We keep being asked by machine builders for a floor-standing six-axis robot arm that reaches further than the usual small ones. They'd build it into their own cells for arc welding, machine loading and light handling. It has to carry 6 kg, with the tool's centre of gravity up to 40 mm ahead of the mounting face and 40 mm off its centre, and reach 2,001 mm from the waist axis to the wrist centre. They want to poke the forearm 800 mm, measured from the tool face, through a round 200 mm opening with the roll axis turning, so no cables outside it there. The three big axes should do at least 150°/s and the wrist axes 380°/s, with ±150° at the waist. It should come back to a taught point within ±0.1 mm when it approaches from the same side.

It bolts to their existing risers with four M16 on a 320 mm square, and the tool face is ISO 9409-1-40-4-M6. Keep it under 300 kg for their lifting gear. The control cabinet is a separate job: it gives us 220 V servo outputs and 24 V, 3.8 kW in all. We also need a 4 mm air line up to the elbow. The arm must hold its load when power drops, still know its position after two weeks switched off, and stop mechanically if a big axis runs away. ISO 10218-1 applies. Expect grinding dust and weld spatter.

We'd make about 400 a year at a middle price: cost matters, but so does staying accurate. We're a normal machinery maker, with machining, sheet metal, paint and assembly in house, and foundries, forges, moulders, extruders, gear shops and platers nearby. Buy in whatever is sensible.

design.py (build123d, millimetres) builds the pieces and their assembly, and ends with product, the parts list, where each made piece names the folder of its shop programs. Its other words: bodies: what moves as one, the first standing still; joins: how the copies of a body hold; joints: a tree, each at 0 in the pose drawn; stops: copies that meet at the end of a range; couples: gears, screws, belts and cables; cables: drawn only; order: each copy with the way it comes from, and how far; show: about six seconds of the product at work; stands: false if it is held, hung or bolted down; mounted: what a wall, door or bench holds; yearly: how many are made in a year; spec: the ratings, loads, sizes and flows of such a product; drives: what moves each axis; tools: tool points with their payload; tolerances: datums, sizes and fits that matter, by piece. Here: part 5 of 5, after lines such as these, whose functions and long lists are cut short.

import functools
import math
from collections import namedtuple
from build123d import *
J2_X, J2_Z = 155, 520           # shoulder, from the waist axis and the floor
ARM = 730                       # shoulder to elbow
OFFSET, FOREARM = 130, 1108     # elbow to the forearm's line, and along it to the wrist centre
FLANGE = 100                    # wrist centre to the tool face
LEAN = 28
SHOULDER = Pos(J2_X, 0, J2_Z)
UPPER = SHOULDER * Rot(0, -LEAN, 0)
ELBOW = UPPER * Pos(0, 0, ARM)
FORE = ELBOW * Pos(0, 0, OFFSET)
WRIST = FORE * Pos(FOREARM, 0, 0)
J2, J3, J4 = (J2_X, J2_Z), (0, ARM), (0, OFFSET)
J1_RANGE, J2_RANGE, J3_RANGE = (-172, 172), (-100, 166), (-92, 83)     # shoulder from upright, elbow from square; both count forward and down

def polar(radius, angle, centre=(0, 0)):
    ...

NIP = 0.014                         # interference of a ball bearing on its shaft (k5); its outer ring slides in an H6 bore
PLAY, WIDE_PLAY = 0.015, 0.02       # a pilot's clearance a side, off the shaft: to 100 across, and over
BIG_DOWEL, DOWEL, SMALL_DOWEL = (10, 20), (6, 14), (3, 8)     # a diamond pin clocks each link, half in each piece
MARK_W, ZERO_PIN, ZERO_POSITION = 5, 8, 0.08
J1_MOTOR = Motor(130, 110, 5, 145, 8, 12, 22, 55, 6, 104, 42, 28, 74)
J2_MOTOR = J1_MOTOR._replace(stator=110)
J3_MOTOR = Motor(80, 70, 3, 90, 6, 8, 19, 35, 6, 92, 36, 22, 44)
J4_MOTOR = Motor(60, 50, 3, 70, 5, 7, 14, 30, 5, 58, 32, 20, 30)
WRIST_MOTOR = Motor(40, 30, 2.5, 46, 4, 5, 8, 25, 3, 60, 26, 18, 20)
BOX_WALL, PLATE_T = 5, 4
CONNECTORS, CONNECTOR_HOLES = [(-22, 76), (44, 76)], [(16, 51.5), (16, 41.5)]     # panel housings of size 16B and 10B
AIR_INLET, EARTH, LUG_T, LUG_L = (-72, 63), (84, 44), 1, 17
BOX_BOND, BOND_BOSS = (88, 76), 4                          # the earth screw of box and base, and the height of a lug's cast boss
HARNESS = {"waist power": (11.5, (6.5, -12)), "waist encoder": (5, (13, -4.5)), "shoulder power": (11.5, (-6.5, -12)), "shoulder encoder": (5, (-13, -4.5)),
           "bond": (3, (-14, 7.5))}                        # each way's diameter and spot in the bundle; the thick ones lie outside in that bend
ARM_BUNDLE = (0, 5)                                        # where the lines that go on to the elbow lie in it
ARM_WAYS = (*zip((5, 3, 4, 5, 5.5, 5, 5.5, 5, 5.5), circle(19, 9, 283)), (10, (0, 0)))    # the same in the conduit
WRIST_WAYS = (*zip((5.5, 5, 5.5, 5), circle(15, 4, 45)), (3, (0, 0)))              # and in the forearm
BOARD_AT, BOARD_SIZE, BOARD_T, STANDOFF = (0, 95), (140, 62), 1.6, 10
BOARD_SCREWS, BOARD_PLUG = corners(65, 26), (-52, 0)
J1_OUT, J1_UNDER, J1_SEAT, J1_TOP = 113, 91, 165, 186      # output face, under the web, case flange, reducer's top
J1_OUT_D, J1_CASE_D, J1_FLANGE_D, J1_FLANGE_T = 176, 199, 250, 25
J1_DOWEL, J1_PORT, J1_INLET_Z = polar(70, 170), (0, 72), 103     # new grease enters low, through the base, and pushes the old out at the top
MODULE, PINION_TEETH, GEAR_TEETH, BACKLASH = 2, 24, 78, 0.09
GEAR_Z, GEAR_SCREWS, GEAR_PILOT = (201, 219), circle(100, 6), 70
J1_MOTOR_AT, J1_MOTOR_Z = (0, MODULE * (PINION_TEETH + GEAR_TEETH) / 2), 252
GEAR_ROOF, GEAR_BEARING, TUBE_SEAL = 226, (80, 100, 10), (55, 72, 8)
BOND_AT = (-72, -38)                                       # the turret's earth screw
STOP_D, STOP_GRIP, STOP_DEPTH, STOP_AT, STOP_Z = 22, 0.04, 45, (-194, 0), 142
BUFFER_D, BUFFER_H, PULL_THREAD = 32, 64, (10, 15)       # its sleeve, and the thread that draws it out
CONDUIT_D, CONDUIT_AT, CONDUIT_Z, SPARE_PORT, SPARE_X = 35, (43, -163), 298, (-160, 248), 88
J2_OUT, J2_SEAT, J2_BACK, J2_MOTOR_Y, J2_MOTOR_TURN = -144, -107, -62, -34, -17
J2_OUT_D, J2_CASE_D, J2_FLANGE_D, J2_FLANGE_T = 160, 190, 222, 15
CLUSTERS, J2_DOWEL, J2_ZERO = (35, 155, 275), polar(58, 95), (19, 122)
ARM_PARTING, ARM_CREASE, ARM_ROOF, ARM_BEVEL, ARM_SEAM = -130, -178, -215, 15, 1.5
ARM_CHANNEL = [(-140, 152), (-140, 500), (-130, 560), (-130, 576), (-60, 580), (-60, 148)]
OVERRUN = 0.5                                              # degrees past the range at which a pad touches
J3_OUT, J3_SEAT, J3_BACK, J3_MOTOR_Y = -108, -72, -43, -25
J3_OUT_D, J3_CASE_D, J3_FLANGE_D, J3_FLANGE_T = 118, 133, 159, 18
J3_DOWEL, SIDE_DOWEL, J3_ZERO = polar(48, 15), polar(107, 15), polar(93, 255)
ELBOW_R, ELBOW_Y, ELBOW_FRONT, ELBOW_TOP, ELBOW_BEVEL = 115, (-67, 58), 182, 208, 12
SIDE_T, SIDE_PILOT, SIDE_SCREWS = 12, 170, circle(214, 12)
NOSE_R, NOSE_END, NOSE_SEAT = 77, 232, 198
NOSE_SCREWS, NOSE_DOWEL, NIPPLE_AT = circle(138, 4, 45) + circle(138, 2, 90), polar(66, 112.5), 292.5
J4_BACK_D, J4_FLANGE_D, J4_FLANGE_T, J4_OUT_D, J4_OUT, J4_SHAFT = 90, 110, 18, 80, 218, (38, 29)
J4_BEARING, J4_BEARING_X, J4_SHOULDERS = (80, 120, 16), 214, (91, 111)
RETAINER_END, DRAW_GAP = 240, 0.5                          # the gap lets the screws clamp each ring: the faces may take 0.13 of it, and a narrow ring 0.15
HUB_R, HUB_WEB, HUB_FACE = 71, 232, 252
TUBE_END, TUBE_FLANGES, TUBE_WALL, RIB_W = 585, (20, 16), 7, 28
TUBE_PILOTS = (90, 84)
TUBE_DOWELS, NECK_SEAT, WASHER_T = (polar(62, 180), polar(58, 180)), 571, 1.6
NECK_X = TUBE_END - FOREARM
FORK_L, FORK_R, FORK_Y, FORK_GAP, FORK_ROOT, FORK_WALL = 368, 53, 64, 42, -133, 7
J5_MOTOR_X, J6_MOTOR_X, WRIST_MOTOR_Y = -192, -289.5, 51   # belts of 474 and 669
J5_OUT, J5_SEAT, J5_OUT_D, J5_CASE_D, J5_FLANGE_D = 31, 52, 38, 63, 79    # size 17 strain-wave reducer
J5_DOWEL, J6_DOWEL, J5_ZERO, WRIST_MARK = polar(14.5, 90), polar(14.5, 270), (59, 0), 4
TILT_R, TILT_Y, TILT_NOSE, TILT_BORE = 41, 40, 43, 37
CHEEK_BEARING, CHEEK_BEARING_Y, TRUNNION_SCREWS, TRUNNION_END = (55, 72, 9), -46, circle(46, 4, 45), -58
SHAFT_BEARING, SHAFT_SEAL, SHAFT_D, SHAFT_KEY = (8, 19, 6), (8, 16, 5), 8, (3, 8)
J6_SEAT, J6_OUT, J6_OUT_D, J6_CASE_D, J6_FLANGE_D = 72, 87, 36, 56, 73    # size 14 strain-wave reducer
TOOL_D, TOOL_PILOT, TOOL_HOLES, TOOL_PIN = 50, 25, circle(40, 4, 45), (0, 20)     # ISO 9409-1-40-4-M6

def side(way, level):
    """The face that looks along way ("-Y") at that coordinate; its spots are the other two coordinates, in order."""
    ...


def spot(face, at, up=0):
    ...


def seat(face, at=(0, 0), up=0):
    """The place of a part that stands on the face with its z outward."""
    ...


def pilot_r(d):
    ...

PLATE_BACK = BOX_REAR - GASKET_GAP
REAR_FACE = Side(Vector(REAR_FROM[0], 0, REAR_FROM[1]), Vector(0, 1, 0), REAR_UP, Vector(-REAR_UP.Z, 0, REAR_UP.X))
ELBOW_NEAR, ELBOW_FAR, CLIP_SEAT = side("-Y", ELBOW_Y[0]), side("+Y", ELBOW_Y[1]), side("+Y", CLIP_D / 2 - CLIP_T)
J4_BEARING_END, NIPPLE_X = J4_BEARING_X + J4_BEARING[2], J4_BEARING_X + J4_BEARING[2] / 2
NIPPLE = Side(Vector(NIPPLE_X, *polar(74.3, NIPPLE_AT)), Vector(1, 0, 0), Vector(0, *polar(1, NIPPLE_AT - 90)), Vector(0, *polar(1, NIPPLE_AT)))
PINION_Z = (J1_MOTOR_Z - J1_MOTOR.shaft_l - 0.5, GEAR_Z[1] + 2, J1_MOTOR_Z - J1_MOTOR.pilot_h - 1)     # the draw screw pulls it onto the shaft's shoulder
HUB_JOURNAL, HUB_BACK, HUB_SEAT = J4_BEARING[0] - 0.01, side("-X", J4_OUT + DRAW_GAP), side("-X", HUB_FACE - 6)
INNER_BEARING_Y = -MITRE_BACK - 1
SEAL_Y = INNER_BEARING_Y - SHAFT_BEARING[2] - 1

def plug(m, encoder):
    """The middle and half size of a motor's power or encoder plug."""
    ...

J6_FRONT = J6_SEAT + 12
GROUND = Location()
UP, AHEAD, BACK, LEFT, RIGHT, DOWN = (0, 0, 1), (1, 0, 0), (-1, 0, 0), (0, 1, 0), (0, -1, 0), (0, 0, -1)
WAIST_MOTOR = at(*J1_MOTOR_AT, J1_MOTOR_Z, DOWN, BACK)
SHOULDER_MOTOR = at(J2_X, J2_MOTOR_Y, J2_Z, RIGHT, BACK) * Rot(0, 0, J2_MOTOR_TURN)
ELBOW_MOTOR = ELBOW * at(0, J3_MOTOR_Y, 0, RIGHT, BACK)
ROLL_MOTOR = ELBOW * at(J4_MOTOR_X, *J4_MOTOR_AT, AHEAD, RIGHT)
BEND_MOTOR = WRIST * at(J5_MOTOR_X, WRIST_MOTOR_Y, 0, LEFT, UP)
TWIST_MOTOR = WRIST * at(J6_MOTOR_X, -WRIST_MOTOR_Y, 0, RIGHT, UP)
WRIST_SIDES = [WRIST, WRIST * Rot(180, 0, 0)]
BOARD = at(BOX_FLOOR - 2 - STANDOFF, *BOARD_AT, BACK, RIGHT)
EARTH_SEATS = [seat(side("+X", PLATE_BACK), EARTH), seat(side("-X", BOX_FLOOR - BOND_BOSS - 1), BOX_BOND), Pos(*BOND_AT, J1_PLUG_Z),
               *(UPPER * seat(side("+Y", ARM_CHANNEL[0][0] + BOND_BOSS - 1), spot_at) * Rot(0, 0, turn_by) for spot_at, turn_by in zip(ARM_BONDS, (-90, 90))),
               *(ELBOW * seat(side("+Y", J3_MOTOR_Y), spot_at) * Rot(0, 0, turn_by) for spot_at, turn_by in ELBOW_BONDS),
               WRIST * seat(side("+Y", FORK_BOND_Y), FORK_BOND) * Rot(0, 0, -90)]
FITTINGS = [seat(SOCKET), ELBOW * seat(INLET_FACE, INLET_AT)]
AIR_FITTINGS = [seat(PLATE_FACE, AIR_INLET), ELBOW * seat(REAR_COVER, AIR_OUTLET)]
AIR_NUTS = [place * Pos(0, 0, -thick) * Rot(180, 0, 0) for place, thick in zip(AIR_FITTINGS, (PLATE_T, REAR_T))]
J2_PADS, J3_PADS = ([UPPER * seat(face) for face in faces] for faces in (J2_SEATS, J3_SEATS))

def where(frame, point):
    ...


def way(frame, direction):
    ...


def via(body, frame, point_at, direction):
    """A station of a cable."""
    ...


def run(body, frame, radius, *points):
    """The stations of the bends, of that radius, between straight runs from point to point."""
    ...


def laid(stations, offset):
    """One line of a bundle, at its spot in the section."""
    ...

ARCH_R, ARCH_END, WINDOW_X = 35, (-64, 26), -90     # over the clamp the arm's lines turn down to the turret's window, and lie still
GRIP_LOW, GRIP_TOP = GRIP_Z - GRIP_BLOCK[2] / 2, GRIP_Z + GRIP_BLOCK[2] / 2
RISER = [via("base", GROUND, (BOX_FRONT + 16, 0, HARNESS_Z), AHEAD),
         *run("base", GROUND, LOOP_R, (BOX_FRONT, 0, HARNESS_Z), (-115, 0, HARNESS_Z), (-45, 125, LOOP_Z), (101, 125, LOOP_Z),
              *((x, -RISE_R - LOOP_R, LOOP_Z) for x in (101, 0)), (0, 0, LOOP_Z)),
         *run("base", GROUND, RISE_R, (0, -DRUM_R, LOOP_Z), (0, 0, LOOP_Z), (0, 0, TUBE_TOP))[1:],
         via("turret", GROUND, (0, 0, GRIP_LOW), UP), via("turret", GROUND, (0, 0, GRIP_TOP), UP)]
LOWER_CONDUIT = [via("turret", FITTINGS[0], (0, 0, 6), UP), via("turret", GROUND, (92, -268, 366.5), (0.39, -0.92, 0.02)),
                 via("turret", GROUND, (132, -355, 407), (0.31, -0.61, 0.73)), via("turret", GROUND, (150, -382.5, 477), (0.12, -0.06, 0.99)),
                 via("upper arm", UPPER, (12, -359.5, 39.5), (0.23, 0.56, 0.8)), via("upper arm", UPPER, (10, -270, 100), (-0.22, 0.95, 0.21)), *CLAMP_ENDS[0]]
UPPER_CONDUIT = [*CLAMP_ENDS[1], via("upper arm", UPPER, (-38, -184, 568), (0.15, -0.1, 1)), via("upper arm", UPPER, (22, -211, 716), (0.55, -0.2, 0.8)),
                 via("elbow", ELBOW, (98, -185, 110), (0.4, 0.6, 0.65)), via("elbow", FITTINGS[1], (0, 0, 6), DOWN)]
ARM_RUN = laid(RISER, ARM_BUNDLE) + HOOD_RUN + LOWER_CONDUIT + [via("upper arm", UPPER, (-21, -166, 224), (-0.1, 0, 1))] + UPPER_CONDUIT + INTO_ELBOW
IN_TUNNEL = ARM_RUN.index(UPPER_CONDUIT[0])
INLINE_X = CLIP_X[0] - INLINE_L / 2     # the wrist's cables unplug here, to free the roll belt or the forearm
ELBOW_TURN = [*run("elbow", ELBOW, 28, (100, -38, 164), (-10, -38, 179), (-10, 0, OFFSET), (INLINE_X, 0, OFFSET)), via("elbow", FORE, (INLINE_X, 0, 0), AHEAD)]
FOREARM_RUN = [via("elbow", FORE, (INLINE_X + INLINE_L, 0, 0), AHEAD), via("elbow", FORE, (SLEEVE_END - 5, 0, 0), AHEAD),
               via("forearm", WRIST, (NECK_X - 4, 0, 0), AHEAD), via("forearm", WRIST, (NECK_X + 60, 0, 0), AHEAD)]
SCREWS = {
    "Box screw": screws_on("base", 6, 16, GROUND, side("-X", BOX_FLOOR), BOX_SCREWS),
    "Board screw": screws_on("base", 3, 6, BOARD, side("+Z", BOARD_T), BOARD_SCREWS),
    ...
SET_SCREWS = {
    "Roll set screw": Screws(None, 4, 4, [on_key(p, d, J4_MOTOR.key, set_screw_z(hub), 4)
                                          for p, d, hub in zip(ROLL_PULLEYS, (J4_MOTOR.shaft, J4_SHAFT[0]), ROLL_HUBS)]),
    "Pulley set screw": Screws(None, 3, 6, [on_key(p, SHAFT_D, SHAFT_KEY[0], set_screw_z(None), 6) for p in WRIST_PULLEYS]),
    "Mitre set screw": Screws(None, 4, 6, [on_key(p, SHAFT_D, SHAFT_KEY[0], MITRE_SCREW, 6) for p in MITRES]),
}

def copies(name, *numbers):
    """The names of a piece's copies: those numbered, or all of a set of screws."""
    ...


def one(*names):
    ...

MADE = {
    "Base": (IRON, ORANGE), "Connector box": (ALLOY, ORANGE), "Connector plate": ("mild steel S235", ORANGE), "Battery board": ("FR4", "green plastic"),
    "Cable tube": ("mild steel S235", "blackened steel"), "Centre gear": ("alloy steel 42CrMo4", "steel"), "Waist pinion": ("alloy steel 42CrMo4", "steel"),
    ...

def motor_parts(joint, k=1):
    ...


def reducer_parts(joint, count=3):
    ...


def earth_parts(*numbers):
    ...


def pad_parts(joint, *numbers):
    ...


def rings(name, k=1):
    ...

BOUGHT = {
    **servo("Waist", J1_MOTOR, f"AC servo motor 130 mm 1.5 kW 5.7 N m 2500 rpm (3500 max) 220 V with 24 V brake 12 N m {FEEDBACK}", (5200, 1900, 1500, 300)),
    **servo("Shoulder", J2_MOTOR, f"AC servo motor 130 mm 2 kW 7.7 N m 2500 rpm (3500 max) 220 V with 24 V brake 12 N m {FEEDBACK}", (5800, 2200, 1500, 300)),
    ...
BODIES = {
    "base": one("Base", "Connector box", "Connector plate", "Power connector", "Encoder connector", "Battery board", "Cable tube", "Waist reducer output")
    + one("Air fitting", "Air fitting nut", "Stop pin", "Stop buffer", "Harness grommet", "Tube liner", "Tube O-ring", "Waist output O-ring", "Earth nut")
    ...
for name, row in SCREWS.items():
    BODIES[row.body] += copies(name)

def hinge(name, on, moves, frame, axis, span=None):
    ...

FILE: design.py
# The controller keeps the wrist off the base and the floor, which these ranges would let it reach with the shoulder far forward.
JOINTS = [
    hinge("waist", "base", "turret", Pos(0, 0, J1_SEAT - 10), UP, list(J1_RANGE)),
    hinge("shoulder", "turret", "upper arm", SHOULDER * Pos(0, J2_SEAT, 0), LEFT, [end + LEAN for end in J2_RANGE]),
    hinge("elbow", "upper arm", "elbow", ELBOW * Pos(0, J3_SEAT, 0), LEFT, list(J3_RANGE)),
    hinge("roll", "elbow", "forearm", FORE * Pos(J4_OUT - 10, 0, 0), AHEAD, [-170, 170]),
    hinge("bend", "forearm", "tilt", WRIST, LEFT, [-125, 125]),
    hinge("twist", "tilt", "flange", WRIST * Pos(J6_FRONT - 5, 0, 0), AHEAD, [-360, 360]),
    hinge("centre gear", "turret", "centre gear", Pos(0, 0, GEAR_Z[0]), UP),
    hinge("waist rotor", "turret", "waist rotor", WAIST_MOTOR, DOWN),
    hinge("shoulder rotor", "turret", "shoulder rotor", SHOULDER_MOTOR, DOWN),
    hinge("elbow rotor", "elbow", "elbow rotor", ELBOW_MOTOR, UP),
    hinge("roll input", "elbow", "roll input", FORE * Pos(ELBOW_FRONT - 10, 0, 0), AHEAD),
    hinge("roll rotor", "elbow", "roll rotor", ROLL_MOTOR, UP),
    hinge("bend input", "forearm", "bend input", WRIST * Pos(0, J5_SEAT, 0), LEFT),
    hinge("bend rotor", "forearm", "bend rotor", BEND_MOTOR, UP),
    hinge("twist input", "tilt", "twist input", WRIST * Pos(50, 0, 0), AHEAD),
    hinge("cross shaft", "tilt", "cross shaft", WRIST * Pos(0, -TILT_Y, 0), RIGHT),
    hinge("twist rotor", "forearm", "twist rotor", TWIST_MOTOR, UP),
]


def geared(follows, joint, name, ratio):
    return {"follows": follows, "drive": joint, "ratio": ratio, "between": one(f"{name} reducer input", f"{name} reducer output"), "unit": True}


COUPLES = [
    geared("centre gear", "waist", "Waist", -36.75),
    {"follows": "waist rotor", "drive": "centre gear", "ratio": -GEAR_TEETH / PINION_TEETH, "between": one("Waist pinion", "Centre gear")},
    geared("shoulder rotor", "shoulder", "Shoulder", 121),
    geared("elbow rotor", "elbow", "Elbow", 126),
    geared("roll input", "roll", "Roll", -50),
    {"follows": "roll rotor", "drive": "roll input", "between": one("Roll motor pulley", "Roll pulley"), "belt": "Roll belt-1"},
    geared("bend input", "bend", "Bend", -50),
    {"follows": "bend rotor", "drive": "bend input", "between": copies("Wrist pulley", 1, 3), "belt": "Bend belt-1"},
    geared("twist input", "twist", "Twist", -50),
    {"follows": "cross shaft", "drive": "twist input", "ratio": -1, "between": one("Mitre pinion", "Mitre wheel")},
    # the cross shaft rides in the tilt housing, so this rotor also turns once with each turn of bend, which the controller allows for
    {"follows": "twist rotor", "drive": "cross shaft", "between": copies("Wrist pulley", 2, 4), "belt": "Twist belt-1"},
]


def drive(joint, motor, k, rated, peak, speed, **more):
    return {"joint": joint, "by": [f"{motor} motor stator-{k}", f"{motor} motor rotor-{k}"], "rated": rated, "peak": peak, "speed": speed, "brake": True,
            **more}


DRIVES = [drive("waist", "Waist", 1, 540, 1600, 172), drive("shoulder", "Shoulder", 1, 780, 1960, 172), drive("elbow", "Elbow", 1, 330, 990, 201),
          drive("roll", "Roll", 1, 31, 90, 430), drive("bend", "Wrist", 1, 12, 36, 447), drive("twist", "Wrist", 2, 7, 23, 573, **{"with": "bend"})]


# ---------------------------------------------------------------- order of assembly
def put(names, frame=None, direction=None, travel=0):
    names = one(names) if isinstance(names, str) and not names.startswith("@") else [names] if isinstance(names, str) else names
    return {"put": names, **({"from": way(frame, direction), "travel": travel} if frame else {})}


def screw_in(name, travel, *numbers):
    """Screws that point the same way, each along its own axis."""
    row = {**SCREWS, **SET_SCREWS}[name]
    return put(copies(name, *numbers), row.places[numbers[0] - 1 if numbers else 0], UP, travel)

def by_path(names, frame, *moves):
    return {"put": names, "path": [way(frame, move) for move in moves]}


def from_beside(name, travel):
    """The neck's screws go in between the tube's flanges, a pair in each quarter, and are torqued with a long ball-ended bit."""
    return [by_path(copies(name, 2 * k + 1, 2 * k + 2), FORE, (travel, 0, 0), (0, *polar(40, 45 + 90 * k))) for k in range(4)]


def group(name, *steps):
    return {"group": name, "steps": list(steps)}


def stretched(name):
    return {"put": one(name), "in_place": "wound"}


def earthed(link, travel, *numbers):
    return [*(put(copies(f"Earth {name}", *numbers), EARTH_SEATS[numbers[0] - 1], UP, travel) for name in ("lock washer", "lug")),
            screw_in(f"{link} earth screw", travel)]


def pads(joint, places):
    return [step for k, place in enumerate(places, 1)
            for step in (put(pad_parts(joint, k), place, UP, 170), screw_in(f"{joint} pad screw", 170, 2 * k - 1, 2 * k))]


def with_input_gear(joint, motor):
    return group(f"{joint.lower()} motor", put(motor_parts(joint)), put(f"{joint} reducer input", motor, UP, 60), screw_in(f"{joint} draw screw", 50))


def wrist_drive(k, motor):
    four = range(4 * k - 3, 4 * k + 1)
    return group(f"wrist motor {k}", put(motor_parts("Wrist", k)), put([f"Wrist motor plate-{k}"], motor, UP, 30), screw_in("Wrist motor screw", 110, *four),
                 put([f"Wrist pulley-{k}"], motor, UP, 20), screw_in("Pulley set screw", 25, k))


# Liquid sealant goes on the faces of the bend reducer's output, the conduit plate, the hood, its lid and the connector box
ORDER = [
    group("stop", put("Stop pin"), put("Stop buffer", GROUND, DOWN, 120)),
    group("waist reducer",
          put(reducer_parts("Waist")),
          stretched("Waist O-ring"),
          put("Centre gear", GROUND, UP, 20), screw_in("Centre gear screw", 50),
          put(rings("Gear bearing"), GROUND, UP, 20)),
    group("waist motor", put(motor_parts("Waist")), put("Waist pinion", GROUND, DOWN, 60), put("End washer", GROUND, DOWN, 10), screw_in("Waist draw screw", 30)),
    group("turret",
          put("Turret"),
          put("@waist reducer", GROUND, DOWN, 90), screw_in("Waist case screw", 80),
          put(["Grease plug-2"], GROUND, UP, 420),
          put(["Grease plug-3"], GROUND, LEFT, 230),
          put(copies("Lifting eye", 1, 2), GROUND, UP, 450)),
    group("pedestal",
          put("Base"),
          put("@stop", GROUND, UP, 90),
          put(one("Waist output O-ring", "Port O-ring", "Big diamond pin"), GROUND, UP, 120),
          put("Grease plug", GROUND, LEFT, 40),
          put("@turret", GROUND, UP, 110), screw_in("Waist output screw", 140),
          put("Tube O-ring", GROUND, DOWN, 100),
          put("Cable tube", GROUND, DOWN, 270), screw_in("Cable tube screw", 110),
          put("Lip seal", GROUND, UP, 420),     # greased, and pressed home with a sleeve over the tube's cone
          put("Tube liner", GROUND, DOWN, 270), screw_in("Liner screw", 110)),
    put("@pedestal"),
    put("Motor O-ring", GROUND, UP, 420),
    put("@waist motor", GROUND, UP, 480), screw_in("Waist motor screw", 420),
    group("shoulder reducer", put(reducer_parts("Shoulder", 2)), stretched("Shoulder O-ring")),
    put("@shoulder reducer", GROUND, RIGHT, 170), screw_in("Shoulder case screw", 110),
    with_input_gear("Shoulder", SHOULDER_MOTOR),
    put(["Motor O-ring-2"], GROUND, LEFT, 240),
    put("@shoulder motor", GROUND, LEFT, 330), screw_in("Shoulder motor screw", 250),
    group("hood", put("Cable hood"), put("Conduit fitting", FITTINGS[0], UP, 90), put("Spare port plug", GROUND, AHEAD, 90)),
    put("@hood", GROUND, RIGHT, 100), screw_in("Hood screw", 110),
    group("upper arm",
          put("Upper arm"),
          *pads("Shoulder", J2_PADS), *pads("Elbow", J3_PADS),
          put(["Port O-ring-2", "Port O-ring-3", "Big diamond pin-2", "Diamond pin-1"], GROUND, LEFT, 150)),
    put("@upper arm", GROUND, RIGHT, 200), screw_in("Shoulder output screw", 110),
    put(["Grease plug-4"], GROUND, RIGHT, 70),
    group("roll reducer", put(reducer_parts("Roll")), put("Roll pulley", FORE, BACK, 30), screw_in("Roll set screw", 45, 2)),
    group("roll motor",
          put(motor_parts("Roll")),
          put("Roll motor bracket", FORE, AHEAD, 100), screw_in("Roll motor screw", 120),
          put("Roll motor pulley", FORE, AHEAD, 35), screw_in("Roll set screw", 40, 1)),
    group("elbow reducer", put(reducer_parts("Elbow", 2)), stretched("Elbow O-ring")),
    group("elbow drive",
          put("Elbow flange"),
          put("@elbow reducer", GROUND, RIGHT, 60), screw_in("Elbow case screw", 60),
          put("Elbow motor O-ring", GROUND, LEFT, 10),
          put(["Grease plug-6"], GROUND, LEFT, 15)),
    with_input_gear("Elbow", ELBOW_MOTOR),
    group("elbow",
          put("Elbow housing"),
          put(["Diamond pin-2"], GROUND, RIGHT, 30), put(["Diamond pin-3"], FORE, AHEAD, 30),
          put("@roll reducer", FORE, AHEAD, 70), screw_in("Roll case screw", 60),
          put("@roll motor", GROUND, LEFT, 100), put(copies("Bracket washer", 1, 2, 3, 4), GROUND, LEFT, 30), screw_in("Bracket screw", 30),
          stretched("Roll belt"),
          put("@elbow drive", GROUND, RIGHT, 80), screw_in("Elbow flange screw", 60),
          put("@elbow motor", GROUND, LEFT, 170), screw_in("Elbow motor screw", 170),
          put("Nose", FORE, AHEAD, 50), screw_in("Nose screw", 90),
          put("Grease nipple", FORE * seat(NIPPLE), UP, 120),
          put(rings("Nose bearing"), FORE, AHEAD, 30),
          put("Bearing retainer", FORE, AHEAD, 20), screw_in("Retainer screw", 30),
          put("Conduit plate", GROUND, RIGHT, 50), screw_in("Conduit plate screw", 60),
          put(["Conduit fitting-2"], GROUND, RIGHT, 50)),
    put("@elbow", GROUND, LEFT, 330), screw_in("Elbow output screw", 130),
    put(["Grease plug-5"], GROUND, RIGHT, 110),
    group("forearm",
          put("Forearm tube"),
          put(["Diamond pin-4"], FORE, BACK, 20), put(["Diamond pin-5"], FORE, AHEAD, 20),
          put("Forearm hub", FORE, BACK, 30), screw_in("Tube screw", 50),
          put("Cable sleeve", FORE, AHEAD, 490), screw_in("Sleeve screw", 380)),
    put("@forearm", FORE, AHEAD, 160), screw_in("Roll output screw", 400),     # through the tube, on a long driver
    group("twist reducer",
          put(reducer_parts("Twist")),
          put("Twist O-ring", WRIST, BACK, 70),
          put("Mitre wheel", WRIST, BACK, 25), screw_in("Mitre set screw", 40, 2)),
    group("shaft", put("Cross shaft"), put(rings("Shaft bearing", 2), WRIST, LEFT, 55)),     # each bearing is pressed by its inner ring; its outer ring slides
    group("cross shaft",
          put("Trunnion"),
          put(rings("Cheek bearing"), WRIST, LEFT, 35),
          put("Trunnion O-ring", WRIST, LEFT, 20),
          put("Shaft seal", WRIST, LEFT, 20),
          put("@shaft", WRIST, RIGHT, 55),
          put(rings("Shaft bearing", 1), WRIST, LEFT, 30),
          put("Shim", WRIST, LEFT, 25),
          put(copies("Shaft key", 1, 2), WRIST, AHEAD, 45),
          put("Mitre pinion", WRIST, LEFT, 25), screw_in("Mitre set screw", 45, 1),
          put(["Wrist pulley-4"], WRIST, RIGHT, 20), screw_in("Pulley set screw", 45, 4)),
    group("bend reducer",
          put(reducer_parts("Bend")),
          put(["Wrist pulley-3"], WRIST, LEFT, 20), screw_in("Pulley set screw", 45, 3)),
    group("tilt housing", put("Tilt housing"), put("Small diamond pin", WRIST, LEFT, 30), put("Mitre plug", WRIST, UP, 20), put(["Mitre plug-2"], WRIST, DOWN, 20)),
    group("tool flange", put("Tool flange"), put(["Small diamond pin-2"], WRIST, BACK, 20)),
    wrist_drive(1, BEND_MOTOR),
    wrist_drive(2, TWIST_MOTOR),
    group("wrist",
          put("Wrist fork"),
          put("@tilt housing", WRIST, AHEAD, 120),
          put("@bend reducer", WRIST, LEFT, 50), screw_in("Bend case screw", 40),
          screw_in("Bend output screw", 115),
          put("@twist reducer", WRIST, AHEAD, 75), screw_in("Twist case screw", 35),
          put("@tool flange", WRIST, AHEAD, 20), screw_in("Tool flange screw, thread lock", 30),
          put("@cross shaft", WRIST, RIGHT, 70), screw_in("Trunnion screw", 50),
          put("@wrist motor 1", WRIST, LEFT, 140),
          put(copies("Motor plate washer", 1, 2, 3, 4), WRIST, LEFT, 40), screw_in("Motor plate screw, thread lock", 40, 1, 2, 3, 4),
          put("@wrist motor 2", WRIST, RIGHT, 140),
          put(copies("Motor plate washer", 5, 6, 7, 8), WRIST, RIGHT, 40), screw_in("Motor plate screw, thread lock", 40, 5, 6, 7, 8),
          # the wrist's own leads are plugged in now, and led out of the neck
          *earthed("Fork", 45, 8),
          put("Neck grommet", WRIST, BACK, 20),
          stretched("Bend belt"),
          stretched("Twist belt")),
    put("@wrist", FORE, AHEAD, 40), *from_beside("Neck washer", -100), *from_beside("Neck screw", -100),
    *[step for k, frame in enumerate(WRIST_SIDES) for step in (put([f"Wrist gasket-{k + 1}"], frame, LEFT, 160),
                                                               put([f"Wrist cover-{k + 1}"], frame, LEFT, 160),
                                                               screw_in("Wrist cover screw", 160, *range(10 * k + 1, 10 * k + 11)))],
    # The main harness is drawn in now, from the elbow down, with its lower contacts not yet in their connectors. All that grips it is split and follows it.
    put(["Gland insert-2"], GROUND, RIGHT, 150),
    group("front clip", put("Clip insert"), put(["Cable clip-2"], ELBOW, AHEAD, 20)),
    group("rear clip", put("Plug holder"), put(copies("Inline plug", 1, 2, 3, 4), ELBOW, BACK, 35), put("Cable clip", ELBOW, AHEAD, 35)),
    *[by_path([f"@{name} clip"], ELBOW, (0, 0, -3), (-260, 0, 0)) for name in ("front", "rear")], screw_in("Clip screw", 200),
    put(copies("Earth lock washer", 6, 7), GROUND, LEFT, 240), by_path(copies("Earth lug", 6, 7), ELBOW, (0, 4, 0), (-5, 0, 0), (0, 236, 0)),
    screw_in("Elbow earth screw", 240),
    by_path(one("Conduit clamp"), UPPER, (0, 0, 105), (0, -80, 0)),
    by_path(one("Conduit ball holder", "Conduit ball sleeve"), UPPER, (0, -5.5, -33), (0, -2.5, -9), (0, -80, 0)), screw_in("Clamp screw", 370),
    *earthed("Arm", 350, 4, 5),
    by_path(one("Gland insert"), FITTINGS[0], (0, 0, 40), (0, -120, 0)),
    *[put([name], GROUND, LEFT, 260) for name in ("Clamp spacer-1", "Harness clamp-1", "Clamp insert-1", "Harness clamp-2")],
    screw_in("Harness clamp screw", 260),
    *[by_path([name], GROUND, (0, 0, 40), (-250, 0, 0)) for name in (*earth_parts(3), *copies("Turret earth screw"))],
    # The robot stands on an open stand. The saddle is screwed down on the harness with the plate hanging by the loop, and the plate then goes up.
    group("bottom plate", put("Bottom plate"), put("Saddle insert", GROUND, UP, 20), put("Harness saddle", GROUND, UP, 50), screw_in("Saddle screw", 20)),
    put("@bottom plate", GROUND, DOWN, 60), screw_in("Bottom screw", 30),
    put("Harness grommet", GROUND, BACK, 70),
    put("Motor cover gasket", GROUND, LEFT, 150), put("Elbow motor cover", GROUND, LEFT, 150), screw_in("Motor cover screw", 160),
    group("rear cover", put("Elbow rear cover"), put(["Air fitting-2"], AIR_FITTINGS[1], UP, 20), put(["Air fitting nut-2"], AIR_NUTS[1], UP, 20)),
    put("Rear gasket", ELBOW, REAR_FACE.out, 130), put("@rear cover", ELBOW, REAR_FACE.out, 130), screw_in("Rear cover screw", 120),
    put("Hood lid", GROUND, RIGHT, 40), screw_in("Lid screw", 50),
    put("Connector box", GROUND, BACK, 120), screw_in("Box screw", 130),
    *earthed("Base", 130, 2),
    put(copies("Standoff", 1, 2, 3, 4), GROUND, BACK, 120),
    put("Battery board", GROUND, BACK, 110), screw_in("Board screw", 110),
    group("connector plate",
          put("Connector plate"), screw_in("Earth stud", 30),
          *[put(f"Earth {name}", GROUND, AHEAD, 25) for name in ("lock washer", "lug", "nut")],
          put("Air fitting", GROUND, BACK, 20), put("Air fitting nut", GROUND, AHEAD, 20)),
    put("Plate gasket", GROUND, BACK, 30), put("@connector plate", GROUND, BACK, 30), screw_in("Plate screw", 40),
    put(one("Power connector", "Encoder connector"), GROUND, BACK, 40), screw_in("Connector screw", 60),
]


# ---------------------------------------------------------------- harness
# Rails, all from the cabinet through the base's two connectors:
#   six servo drives, 3 x 220 V, rated 7, 9, 5, 1.6, 1 and 1 A, peak three times that, for J1 to J6; each reaches its motor by that motor's power cable
#     (U, V, W: 2.5 mm2 for J1 and J2 and 1.5 for J3, on the nine 40 A poles; 0.5 for J4 to J6, on nine 10 A poles; earth cores to the connector's frame)
#   24 V, 3.5 A, switched by each drive's brake output: a pair in the same power cable, on twelve 10 A poles; the cabinet's safety relay cuts drives and brakes
#   5 V, 1 A, and a serial pair for each encoder, in its encoder cable
#   3.6 V, under 1 mA, from the battery board to the encoder connector: keeps the turn counts while the power is off
# Breakers, fuses and the drives' overload trips are in the cabinet, and the stop buttons on it and on the pendant.
# Connector plate, base with box, turret, upper arm, elbow and fork each have an earth wire and a screw on bare metal.
# A motor's cable, with its earth core, is drawn as one line
# The air line runs from the base to the elbow, for the tool.
def to_plug(body, place, m, encoder, direction):
    """The end of a cable at a motor's plug, which it meets along direction, in the motor's frame."""
    centre, half = plug(m, encoder)
    return via(body, place, centre - Vector(direction) * half, direction)


def from_connector(k, a, b):
    return via("base", GROUND, (INSERT_X, CONNECTORS[k][0] + a, CONNECTORS[k][1] + b), AHEAD)


def at_lug(body, k, direction=RIGHT):
    return via(body, EARTH_SEATS[k], (0, LUG_L, LUG_T + 2.6), direction)


def riser(name):
    return laid(RISER, HARNESS[name][1])


def over_clamp(name, radius, rise, *points):
    """A line of the riser that rises from the top of the turret's clamp, and goes on."""
    top = riser(name)[-1][1]
    return riser(name) + run("turret", GROUND, radius, top, (top[0], top[1], GRIP_TOP + rise), *points)


def beside_plug(place, m, encoder, out):
    return where(place, plug(m, encoder)[0] + Vector(out))


def through_arm(slot):
    return laid(ARM_RUN, ARM_WAYS[slot][1])


def to_inline_plug(slot, k):
    return through_arm(slot) + laid(ELBOW_TURN + FOREARM_RUN, WRIST_WAYS[k][1])[:len(ELBOW_TURN)]


def from_inline_plug(k):
    return laid(ELBOW_TURN + FOREARM_RUN, WRIST_WAYS[k][1])[len(ELBOW_TURN):]


def cable(d, finish, *points):
    return {"d": d, "finish": finish, "through": list(points)}


POWER, SIGNAL, EARTH_WIRE = "black rubber", "dark grey plastic", "green plastic"
INSERT_X, LUG_Y = PLATE_BACK - PLATE_T + 18, ARM_CHANNEL[0][0] + BOND_BOSS + 2.6
BOND_ARCH = laid(ARM_RUN, [own - arm for own, arm in zip(HARNESS["bond"][1], ARM_BUNDLE)])[len(RISER):len(RISER) + 6]
CABLES = [
    cable(CONDUIT_D, "black plastic", *LOWER_CONDUIT),
    cable(CONDUIT_D, "black plastic", *UPPER_CONDUIT),
    cable(11.5, POWER, from_connector(0, 7, -33), *over_clamp("waist power", 50, 52, *(beside_plug(WAIST_MOTOR, J1_MOTOR, False, (0, 0, z)) for z in (-223, 0))),
          to_plug("turret", WAIST_MOTOR, J1_MOTOR, False, UP)),
    cable(5, SIGNAL, from_connector(1, 10, -26), *over_clamp("waist encoder", 18, 19, (-40, 40, GRIP_TOP + 19),
                                                            *(beside_plug(WAIST_MOTOR, J1_MOTOR, True, (0, 0, z)) for z in (-110, 0))),
          to_plug("turret", WAIST_MOTOR, J1_MOTOR, True, UP)),
    cable(11.5, POWER, from_connector(0, -7, -33), *over_clamp("shoulder power", 44, 92, *(beside_plug(SHOULDER_MOTOR, J2_MOTOR, False, (0, y, 0)) for y in (-75, 0))),
          to_plug("turret", SHOULDER_MOTOR, J2_MOTOR, False, LEFT)),
    cable(5, SIGNAL, from_connector(1, -12, -26), *over_clamp("shoulder encoder", 20, 22, (45, 45, GRIP_TOP + 26),
                                                             *(beside_plug(SHOULDER_MOTOR, J2_MOTOR, True, (x, 0, 0)) for x in (50, 0))),
          to_plug("turret", SHOULDER_MOTOR, J2_MOTOR, True, BACK)),
    cable(10, POWER, from_connector(0, 0, -15), *through_arm(9), *run("elbow", ELBOW, 35, (98, -38, 150), (80, -38, 150), (-46.5, -8, 100), (-46.5, -8, 0),
                                                                     (-46.5, 48, 0)), to_plug("elbow", ELBOW_MOTOR, J3_MOTOR, False, DOWN)),
    cable(5, SIGNAL, from_connector(1, 4, -20), *through_arm(0),
          *run("elbow", ELBOW, 18, (100, -42, 142), (75, -42, 142), (-29.5, -38, 70), (-29.5, 20, 35), (-29.5, 110.5, 35), (-29.5, 110.5, 0)),
          to_plug("elbow", ELBOW_MOTOR, J3_MOTOR, True, LEFT)),
    cable(5.5, POWER, from_connector(0, 0, -25), *through_arm(8), to_plug("elbow", ROLL_MOTOR, J4_MOTOR, False, LEFT)),
    cable(5, SIGNAL, from_connector(1, -6, -20), *through_arm(7), via("elbow", ELBOW, (55, -27, 126), (-1, 0.2, -0.5)),
          to_plug("elbow", ROLL_MOTOR, J4_MOTOR, True, LEFT)),
    cable(5.5, POWER, from_connector(0, -10, -18), *to_inline_plug(6, 0)),
    cable(5, SIGNAL, from_connector(1, 8, -12), *to_inline_plug(3, 1)),
    cable(5.5, POWER, from_connector(0, -6, -9), *to_inline_plug(4, 2)),
    cable(5, SIGNAL, from_connector(1, -8, -12), *to_inline_plug(5, 3)),
    cable(5.5, POWER, *from_inline_plug(0), via("forearm", WRIST, (J6_MOTOR_X - 25, 12, 36), AHEAD), via("forearm", WRIST, (J6_MOTOR_X + 25, 12, 36), AHEAD),
          to_plug("forearm", BEND_MOTOR, WRIST_MOTOR, False, LEFT)),
    cable(5, SIGNAL, *from_inline_plug(1), via("forearm", WRIST, (J6_MOTOR_X - 25, -14, 36), AHEAD),
          via("forearm", WRIST, (J6_MOTOR_X + 25, -20, 34), (1, -0.2, -0.1)), to_plug("forearm", BEND_MOTOR, WRIST_MOTOR, True, LEFT)),
    cable(5.5, POWER, *from_inline_plug(2), to_plug("forearm", TWIST_MOTOR, WRIST_MOTOR, False, RIGHT)),
    cable(5, SIGNAL, *from_inline_plug(3), via("forearm", WRIST, (J6_MOTOR_X - 60, 32, 14), (1, 0.3, 0.2)),
          to_plug("forearm", TWIST_MOTOR, WRIST_MOTOR, True, RIGHT)),
    cable(4, "blue plastic", via("base", AIR_FITTINGS[0], (0, 0, -12), DOWN), *through_arm(2), via("elbow", ELBOW, (10, -46, 147), BACK),
          via("elbow", AIR_FITTINGS[1], (0, 0, -12), UP)),
    cable(5, "red plastic", via("base", BOARD, (*BOARD_PLUG, BOARD_T + 10), UP),     # long enough to stay plugged in while the cells are changed
          *run("base", GROUND, 17.5, (-245, 52, 95), (-264, 52, 95), (-264, -66, 93), (-266, -66, 129), (-271, 44, 132), (-271, 44, 96), (-289, 44, 96)),
          via("base", GROUND, (INSERT_X, CONNECTORS[1][0], CONNECTORS[1][1] + 20), BACK)),
    cable(3, EARTH_WIRE, from_connector(0, 0, 34), *run("base", GROUND, 11, (-288, -22, 110), (-277, -22, 110), (-280, 84, 116), (-299.6, 84, 80),
                                                        (-299.6, 84, 61)), at_lug("base", 0)),
    cable(3, EARTH_WIRE, from_connector(0, -9, 34),     # its loop follows the plate out
          *run("base", GROUND, 11, (-288, -31, 110), (-277, -31, 110), (-277, -72, 110), (-272, -72, 82), (-262, 88, 80), (-254, 88, 38), (-230.6, 88, 38),
               (-230.6, 88, 59)), at_lug("base", 1)),
    cable(3, EARTH_WIRE, from_connector(0, -15, -13), *riser("bond"), *BOND_ARCH,
          *run("turret", GROUND, 12, BOND_ARCH[-1][1], (WINDOW_X - 14, 6, 290), (BOND_AT[0], -4, 252.6), (*BOND_AT, 252.6)), at_lug("turret", 2)),
    cable(3, EARTH_WIRE, from_connector(0, 10, -17), *through_arm(1)[:IN_TUNNEL],
          *run("upper arm", UPPER, 11, (-46, -165, 290), (-46, -165, 342), (-46, LUG_Y, 342), (-70, LUG_Y, 342)), at_lug("upper arm", 3)),
    cable(3, EARTH_WIRE, at_lug("upper arm", 4, LEFT), *run("upper arm", UPPER, 11, (-16, LUG_Y, 342), (-40, LUG_Y, 342), (-40, -165, 342), (-40, -165, 400)),
          *through_arm(1)[IN_TUNNEL:], *run("elbow", ELBOW, 12, (100, -47, 146), (80, -47, 146), (-48, -42, 85), (-48, -21.4, 55), (-48, -21.4, 22)),
          at_lug("elbow", 5)),
    cable(3, EARTH_WIRE, at_lug("elbow", 6, LEFT), *run("elbow", ELBOW, 12, (20, -21.4, 48), (42, -21.4, 48), (40, -16, 107), (14, -3, 107), (14, 0, OFFSET),
                                                        (INLINE_X, 0, OFFSET)),
          *from_inline_plug(4),
          *run("forearm", WRIST, 11, (NECK_X, 0, 0), (-420, 0, 0), (-380, 28, -10), (-318, 28, -10), (-318, 52.1, -10), (-356, 52.1, -10)),
          at_lug("forearm", 7)),
]


# ---------------------------------------------------------------- drawings
def drawing(datums, *features):
    """The datums are the face that a piece seats on, and the pilot that centres it."""
    return {"general": "ISO 2768-mK", "datums": datums, "features": list(features)}


def fit(centre, d, size="H7", position=None):
    """A pilot that is itself a datum has no position."""
    return {"at": tuple(centre), "d": d, "size": size, "ra": 1.6, **({"position": position} if position else {})}


def level(point_at, place=0.03):
    return {"at": tuple(point_at), "place": place}


def pin_fit(face, spot_at, dowel):
    return fit(spot(face, spot_at, -2), dowel[0], position=0.12)


def zero_fit(spot_at, y, axis=(0, 0), d=ZERO_PIN):
    return fit((axis[0] + spot_at[0], y, axis[1] + spot_at[1]), d, position=ZERO_POSITION)


PINION_BORE = (-J1_MOTOR.shaft / 2, 0, PINION_Z[2] - 5)     # it is gauged near its mouth, across from the keyway
TOLERANCES = {
    "Base": drawing([(0, -50, J1_OUT), (J1_OUT_D / 2, 0, J1_OUT + 2)], fit((0, 0, J1_OUT + 2), J1_OUT_D), level((100, 170, 0), 0.1),
                    fit((0, 0, J1_UNDER + 10), TUBE_SEAL[0], position=0.05), fit((*STOP_AT, STOP_Z - 20), STOP_D, position=0.2),
                    pin_fit(side("+Z", J1_OUT), J1_DOWEL, BIG_DOWEL)),
    "Turret": drawing([(120, 0, J1_SEAT), (J1_CASE_D / 2, 0, J1_SEAT + 10)], fit((0, 0, J1_SEAT + 10), J1_CASE_D),
                      fit((0, 0, GEAR_ROOF + 5), GEAR_BEARING[1], "H6", 0.05), fit((*J1_MOTOR_AT, J1_MOTOR_Z - 4), J1_MOTOR.pilot, position=0.08),
                      fit((0, 0, J1_MOTOR_Z - 4), TUBE_SEAL[1], "H8", 0.1), fit((J2_X, J2_SEAT + 20, J2_Z), J2_CASE_D, position=0.07),
                      fit((J2_X, J2_MOTOR_Y - 4, J2_Z), J2_MOTOR.pilot, position=0.07), level((J2_X + 110, J2_SEAT, J2_Z), 0.06),
                      zero_fit(J2_ZERO, J2_SEAT + 10, J2)),
    "Upper arm": drawing([(0, J2_OUT, 20), (J2_OUT_D / 2, J2_OUT + 5, 0)], fit((0, J2_OUT + 5, 0), J2_OUT_D), fit((0, J3_OUT + 4, ARM), J3_OUT_D, position=0.12),
                         level((0, J3_OUT, ARM + 25), 0.06), pin_fit(side("+Y", J2_OUT), J2_DOWEL, BIG_DOWEL),
                         pin_fit(side("+Y", J3_OUT), (J3_DOWEL[0], ARM + J3_DOWEL[1]), DOWEL), zero_fit(J2_ZERO, ARM_PARTING - 7),
                         zero_fit(J3_ZERO, J3_OUT, J3)),
    "Elbow flange": drawing([(0, J3_SEAT, 74), (J3_CASE_D / 2, J3_SEAT + 10, 0)], fit((0, J3_SEAT + 10, 0), J3_CASE_D),
                            fit((0, J3_MOTOR_Y - 5, 0), J3_MOTOR.pilot, position=0.04), fit((0, ELBOW_Y[0] + 8, 0), 2 * pilot_r(SIDE_PILOT), "h7", 0.05),
                            pin_fit(side("+Y", ELBOW_Y[0]), SIDE_DOWEL, DOWEL), zero_fit(J3_ZERO, ELBOW_Y[0] - SIDE_T + 4)),
    "Elbow housing": drawing([(0, ELBOW_Y[0], -95), (SIDE_PILOT / 2, ELBOW_Y[0] + 8, 0)], fit((0, ELBOW_Y[0] + 8, 0), SIDE_PILOT),
                             fit((ELBOW_FRONT - 10, *J4), J4_BACK_D, position=0.1), pin_fit(ELBOW_NEAR, SIDE_DOWEL, DOWEL),
                             pin_fit(side("+X", ELBOW_FRONT), (NOSE_DOWEL[0], NOSE_DOWEL[1] + OFFSET), DOWEL)),
    "Nose": drawing([(ELBOW_FRONT, 62, 0), (ELBOW_FRONT + 8, J4_FLANGE_D / 2, 0)], fit((ELBOW_FRONT + 8, 0, 0), J4_FLANGE_D),
                    fit((J4_BEARING_X + 8, 0, 0), J4_BEARING[1], position=0.03), level((J4_BEARING_X, 57.5, 0)), level((NOSE_END, -66, 0), 0.05),
                    pin_fit(side("-X", ELBOW_FRONT), NOSE_DOWEL, DOWEL)),
    "Bearing retainer": drawing([(J4_BEARING_END, 57.5, 0)], level((NOSE_END + DRAW_GAP, -66, 0), 0.05)),
    "Forearm hub": drawing([(J4_BEARING_END, 43, 0), (J4_OUT + 6, HUB_JOURNAL / 2, 0)], fit((J4_OUT + 6, 0, 0), HUB_JOURNAL, "h5"), level(spot(HUB_BACK, (20, 0))),
                           fit((HUB_FACE + 2, 0, 0), 2 * pilot_r(TUBE_PILOTS[0]), "h7", 0.05), pin_fit(side("+X", HUB_FACE), TUBE_DOWELS[0], DOWEL)),
    "Forearm tube": drawing([(HUB_FACE, 55, 0), (HUB_FACE + 3, TUBE_PILOTS[0] / 2, 0)], fit((HUB_FACE + 3, 0, 0), TUBE_PILOTS[0]),
                            fit((TUBE_END - 3, 0, 0), TUBE_PILOTS[1], position=0.1), pin_fit(side("-X", HUB_FACE), TUBE_DOWELS[0], DOWEL),
                            pin_fit(side("+X", TUBE_END), TUBE_DOWELS[1], DOWEL)),
    "Wrist fork": drawing([(36, J5_SEAT, 0), (J5_CASE_D / 2, J5_SEAT - 5, 0)], fit((0, J5_SEAT - 5, 0), J5_CASE_D),
                          fit((0, CHEEK_BEARING_Y - 4, 0), CHEEK_BEARING[1], "H6", 0.055), fit((NECK_X - 2, 0, 0), 2 * pilot_r(TUBE_PILOTS[1]), "h7", 0.12),
                          pin_fit(side("-X", NECK_X), TUBE_DOWELS[1], DOWEL), zero_fit(J5_ZERO, FORK_GAP + 6, d=MARK_W)),
    "Tilt housing": drawing([(0, J5_OUT, -15), (J5_OUT_D / 2, J5_OUT + 0.7, 0)], fit((0, J5_OUT + 0.7, 0), J5_OUT_D),
                            fit((0, 5 - TILT_Y, 0), TILT_BORE, position=0.03), fit((J6_SEAT - 10, 0, 0), J6_CASE_D, position=0.05), level((30, -TILT_Y, 0)),
                            level((J6_SEAT, 0, -36), 0.05), pin_fit(side("+Y", J5_OUT), J5_DOWEL, SMALL_DOWEL), zero_fit(J5_ZERO, TILT_Y - 3, d=MARK_W)),
    "Trunnion": drawing([(23, -TILT_Y, 0), (TILT_BORE / 2 - PLAY, 5 - TILT_Y, 0)], fit((0, 5 - TILT_Y, 0), 2 * pilot_r(TILT_BORE), "h6"),
                        fit((0, CHEEK_BEARING_Y - 4, 0), CHEEK_BEARING[0] + NIP, "js5", 0.02),
                        *(fit((0, y, 0), SHAFT_BEARING[1], "H6", 0.02) for y in (INNER_BEARING_Y - 3, TRUNNION_END + 3))),
    "Cross shaft": drawing([(5, TRUNNION_END, 0)], fit((0, SEAL_Y, 0), SHAFT_D + NIP / 2, "js5")),
    "Centre gear": drawing([(45, 0, GEAR_Z[0]), (GEAR_PILOT / 2, 0, GEAR_Z[0] + 2)], fit((0, 0, GEAR_Z[0] + 2), GEAR_PILOT, "H6"),
                           fit((0, 0, GEAR_ROOF + 5), GEAR_BEARING[0] + NIP, "js5", 0.01)),
    "Waist pinion": drawing([(0, 17, PINION_Z[2]), PINION_BORE], fit(PINION_BORE, J1_MOTOR.shaft, "H6")),
    "Stop pin": drawing([(12, 0, BUFFER_H)], fit((0, 0, -20), STOP_D + STOP_GRIP, "js6")),
    "Tool flange": drawing([(J6_OUT, 5, 0), (J6_OUT - 1, J6_OUT_D / 2, 0)], fit((J6_OUT - 1, 0, 0), J6_OUT_D), fit((FLANGE - 8, 0, 0), TOOL_D, "h8", 0.03),
                           fit((FLANGE - 3, 0, 0), TOOL_PILOT, position=0.03), fit((FLANGE - 3, *TOOL_PIN), 6, position=0.05),
                           pin_fit(side("-X", J6_OUT), J6_DOWEL, SMALL_DOWEL)),
}
DOWEL_HOLDERS = {"Big diamond pin": ("Base", "Upper arm"), "Diamond pin": ("Upper arm", "Elbow housing", "Elbow housing", "Forearm tube", "Forearm tube"),
                 "Small diamond pin": ("Tilt housing", "Tool flange")}

product = {
    "name": "Six-axis long-reach industrial robot arm",
    "yearly": 400,
    "pieces": {**{name: {"folder": name.lower().replace(" ", "_"), "material": material, "finish": finish} for name, (material, finish) in MADE.items()},
               **BOUGHT},
    "bodies": BODIES,
    "joins": [[*one(a, b), "press"] for a, b in (("Harness grommet", "Base"), ("Neck grommet", "Wrist fork"), ("Lip seal", "Turret"), ("Shaft seal", "Trunnion"),
                                                 ("Gear bearing inner ring", "Centre gear"), ("Cheek bearing inner ring", "Trunnion"), ("Stop pin", "Base"))]
    + [[f"Shaft bearing inner ring-{k}", "Cross shaft-1", "press"] for k in (1, 2)]
    + [[f"Gland insert-{k}", f"Conduit fitting-{k}", "press"] for k in (1, 2)]
    + [["Clamp insert-1", f"Harness clamp-{k}", "clamp"] for k in (1, 2)] + [[*one("Saddle insert", "Harness saddle"), "clamp"]]
    + [[insert, f"Cable clip-{k}", "clamp"] for k, insert in enumerate(one("Plug holder", "Clip insert"), 1)]
    + [[f"Inline plug-{k}", "Plug holder-1", "clamp"] for k in (1, 2, 3, 4)]
    + [[*pad_parts(joint, k), "glue"] for joint in ("Shoulder", "Elbow") for k in (1, 2)]     # they come bonded
    + [[f"{name}-{k}", holder + "-1", "press"] for name, holders in DOWEL_HOLDERS.items() for k, holder in enumerate(holders, 1)],
    "joints": JOINTS,
    "stops": [{"joint": joint, "at": end + zero, "between": [struck + "-1", f"{stop}-{min(k, count)}"]}
              for joint, ends, zero, struck, stop, count in (("waist", J1_RANGE, 0, "Turret", "Stop buffer", 1),
                                                             ("shoulder", J2_RANGE, LEAN, "Turret", "Shoulder stop pad", 2),
                                                             ("elbow", J3_RANGE, 0, "Elbow housing", "Elbow stop pad", 2))
              for k, end in enumerate((ends[0] - OVERRUN, ends[1] + OVERRUN), 1)],
    "couples": COUPLES,
    "drives": DRIVES,
    "tools": [{"on": "Tool flange-1", "at": where(WRIST, (FLANGE, 0, 0)), "payload_kg": 6}],
    "cables": CABLES,
    "order": ORDER,
    "show": [
        {"move": {"waist": -55, "shoulder": 62, "elbow": 18, "bend": 38}, "seconds": 1.3},
        {"move": {"shoulder": 76, "elbow": 14, "bend": 28, "twist": 90}, "seconds": 0.6},
        {"move": {"waist": 20, "shoulder": 30, "elbow": -12, "roll": 120, "bend": -70, "twist": -90}, "seconds": 1.2},
        {"move": {"waist": 120, "shoulder": 72, "elbow": 22, "roll": 0, "bend": 24, "twist": 270}, "seconds": 1.5},
        {"move": {"waist": 0, "shoulder": 0, "elbow": 0, "bend": 0, "twist": 0}, "seconds": 1.5},
    ],
    "tolerances": TOLERANCES,
    "stands": False,
    "mounted": ["Base-1"],
    "spec": {"grams": 255000, "volts": 220, "watts": 3800, "mates": [["Tool flange-1", "PCD 40"]]},
}
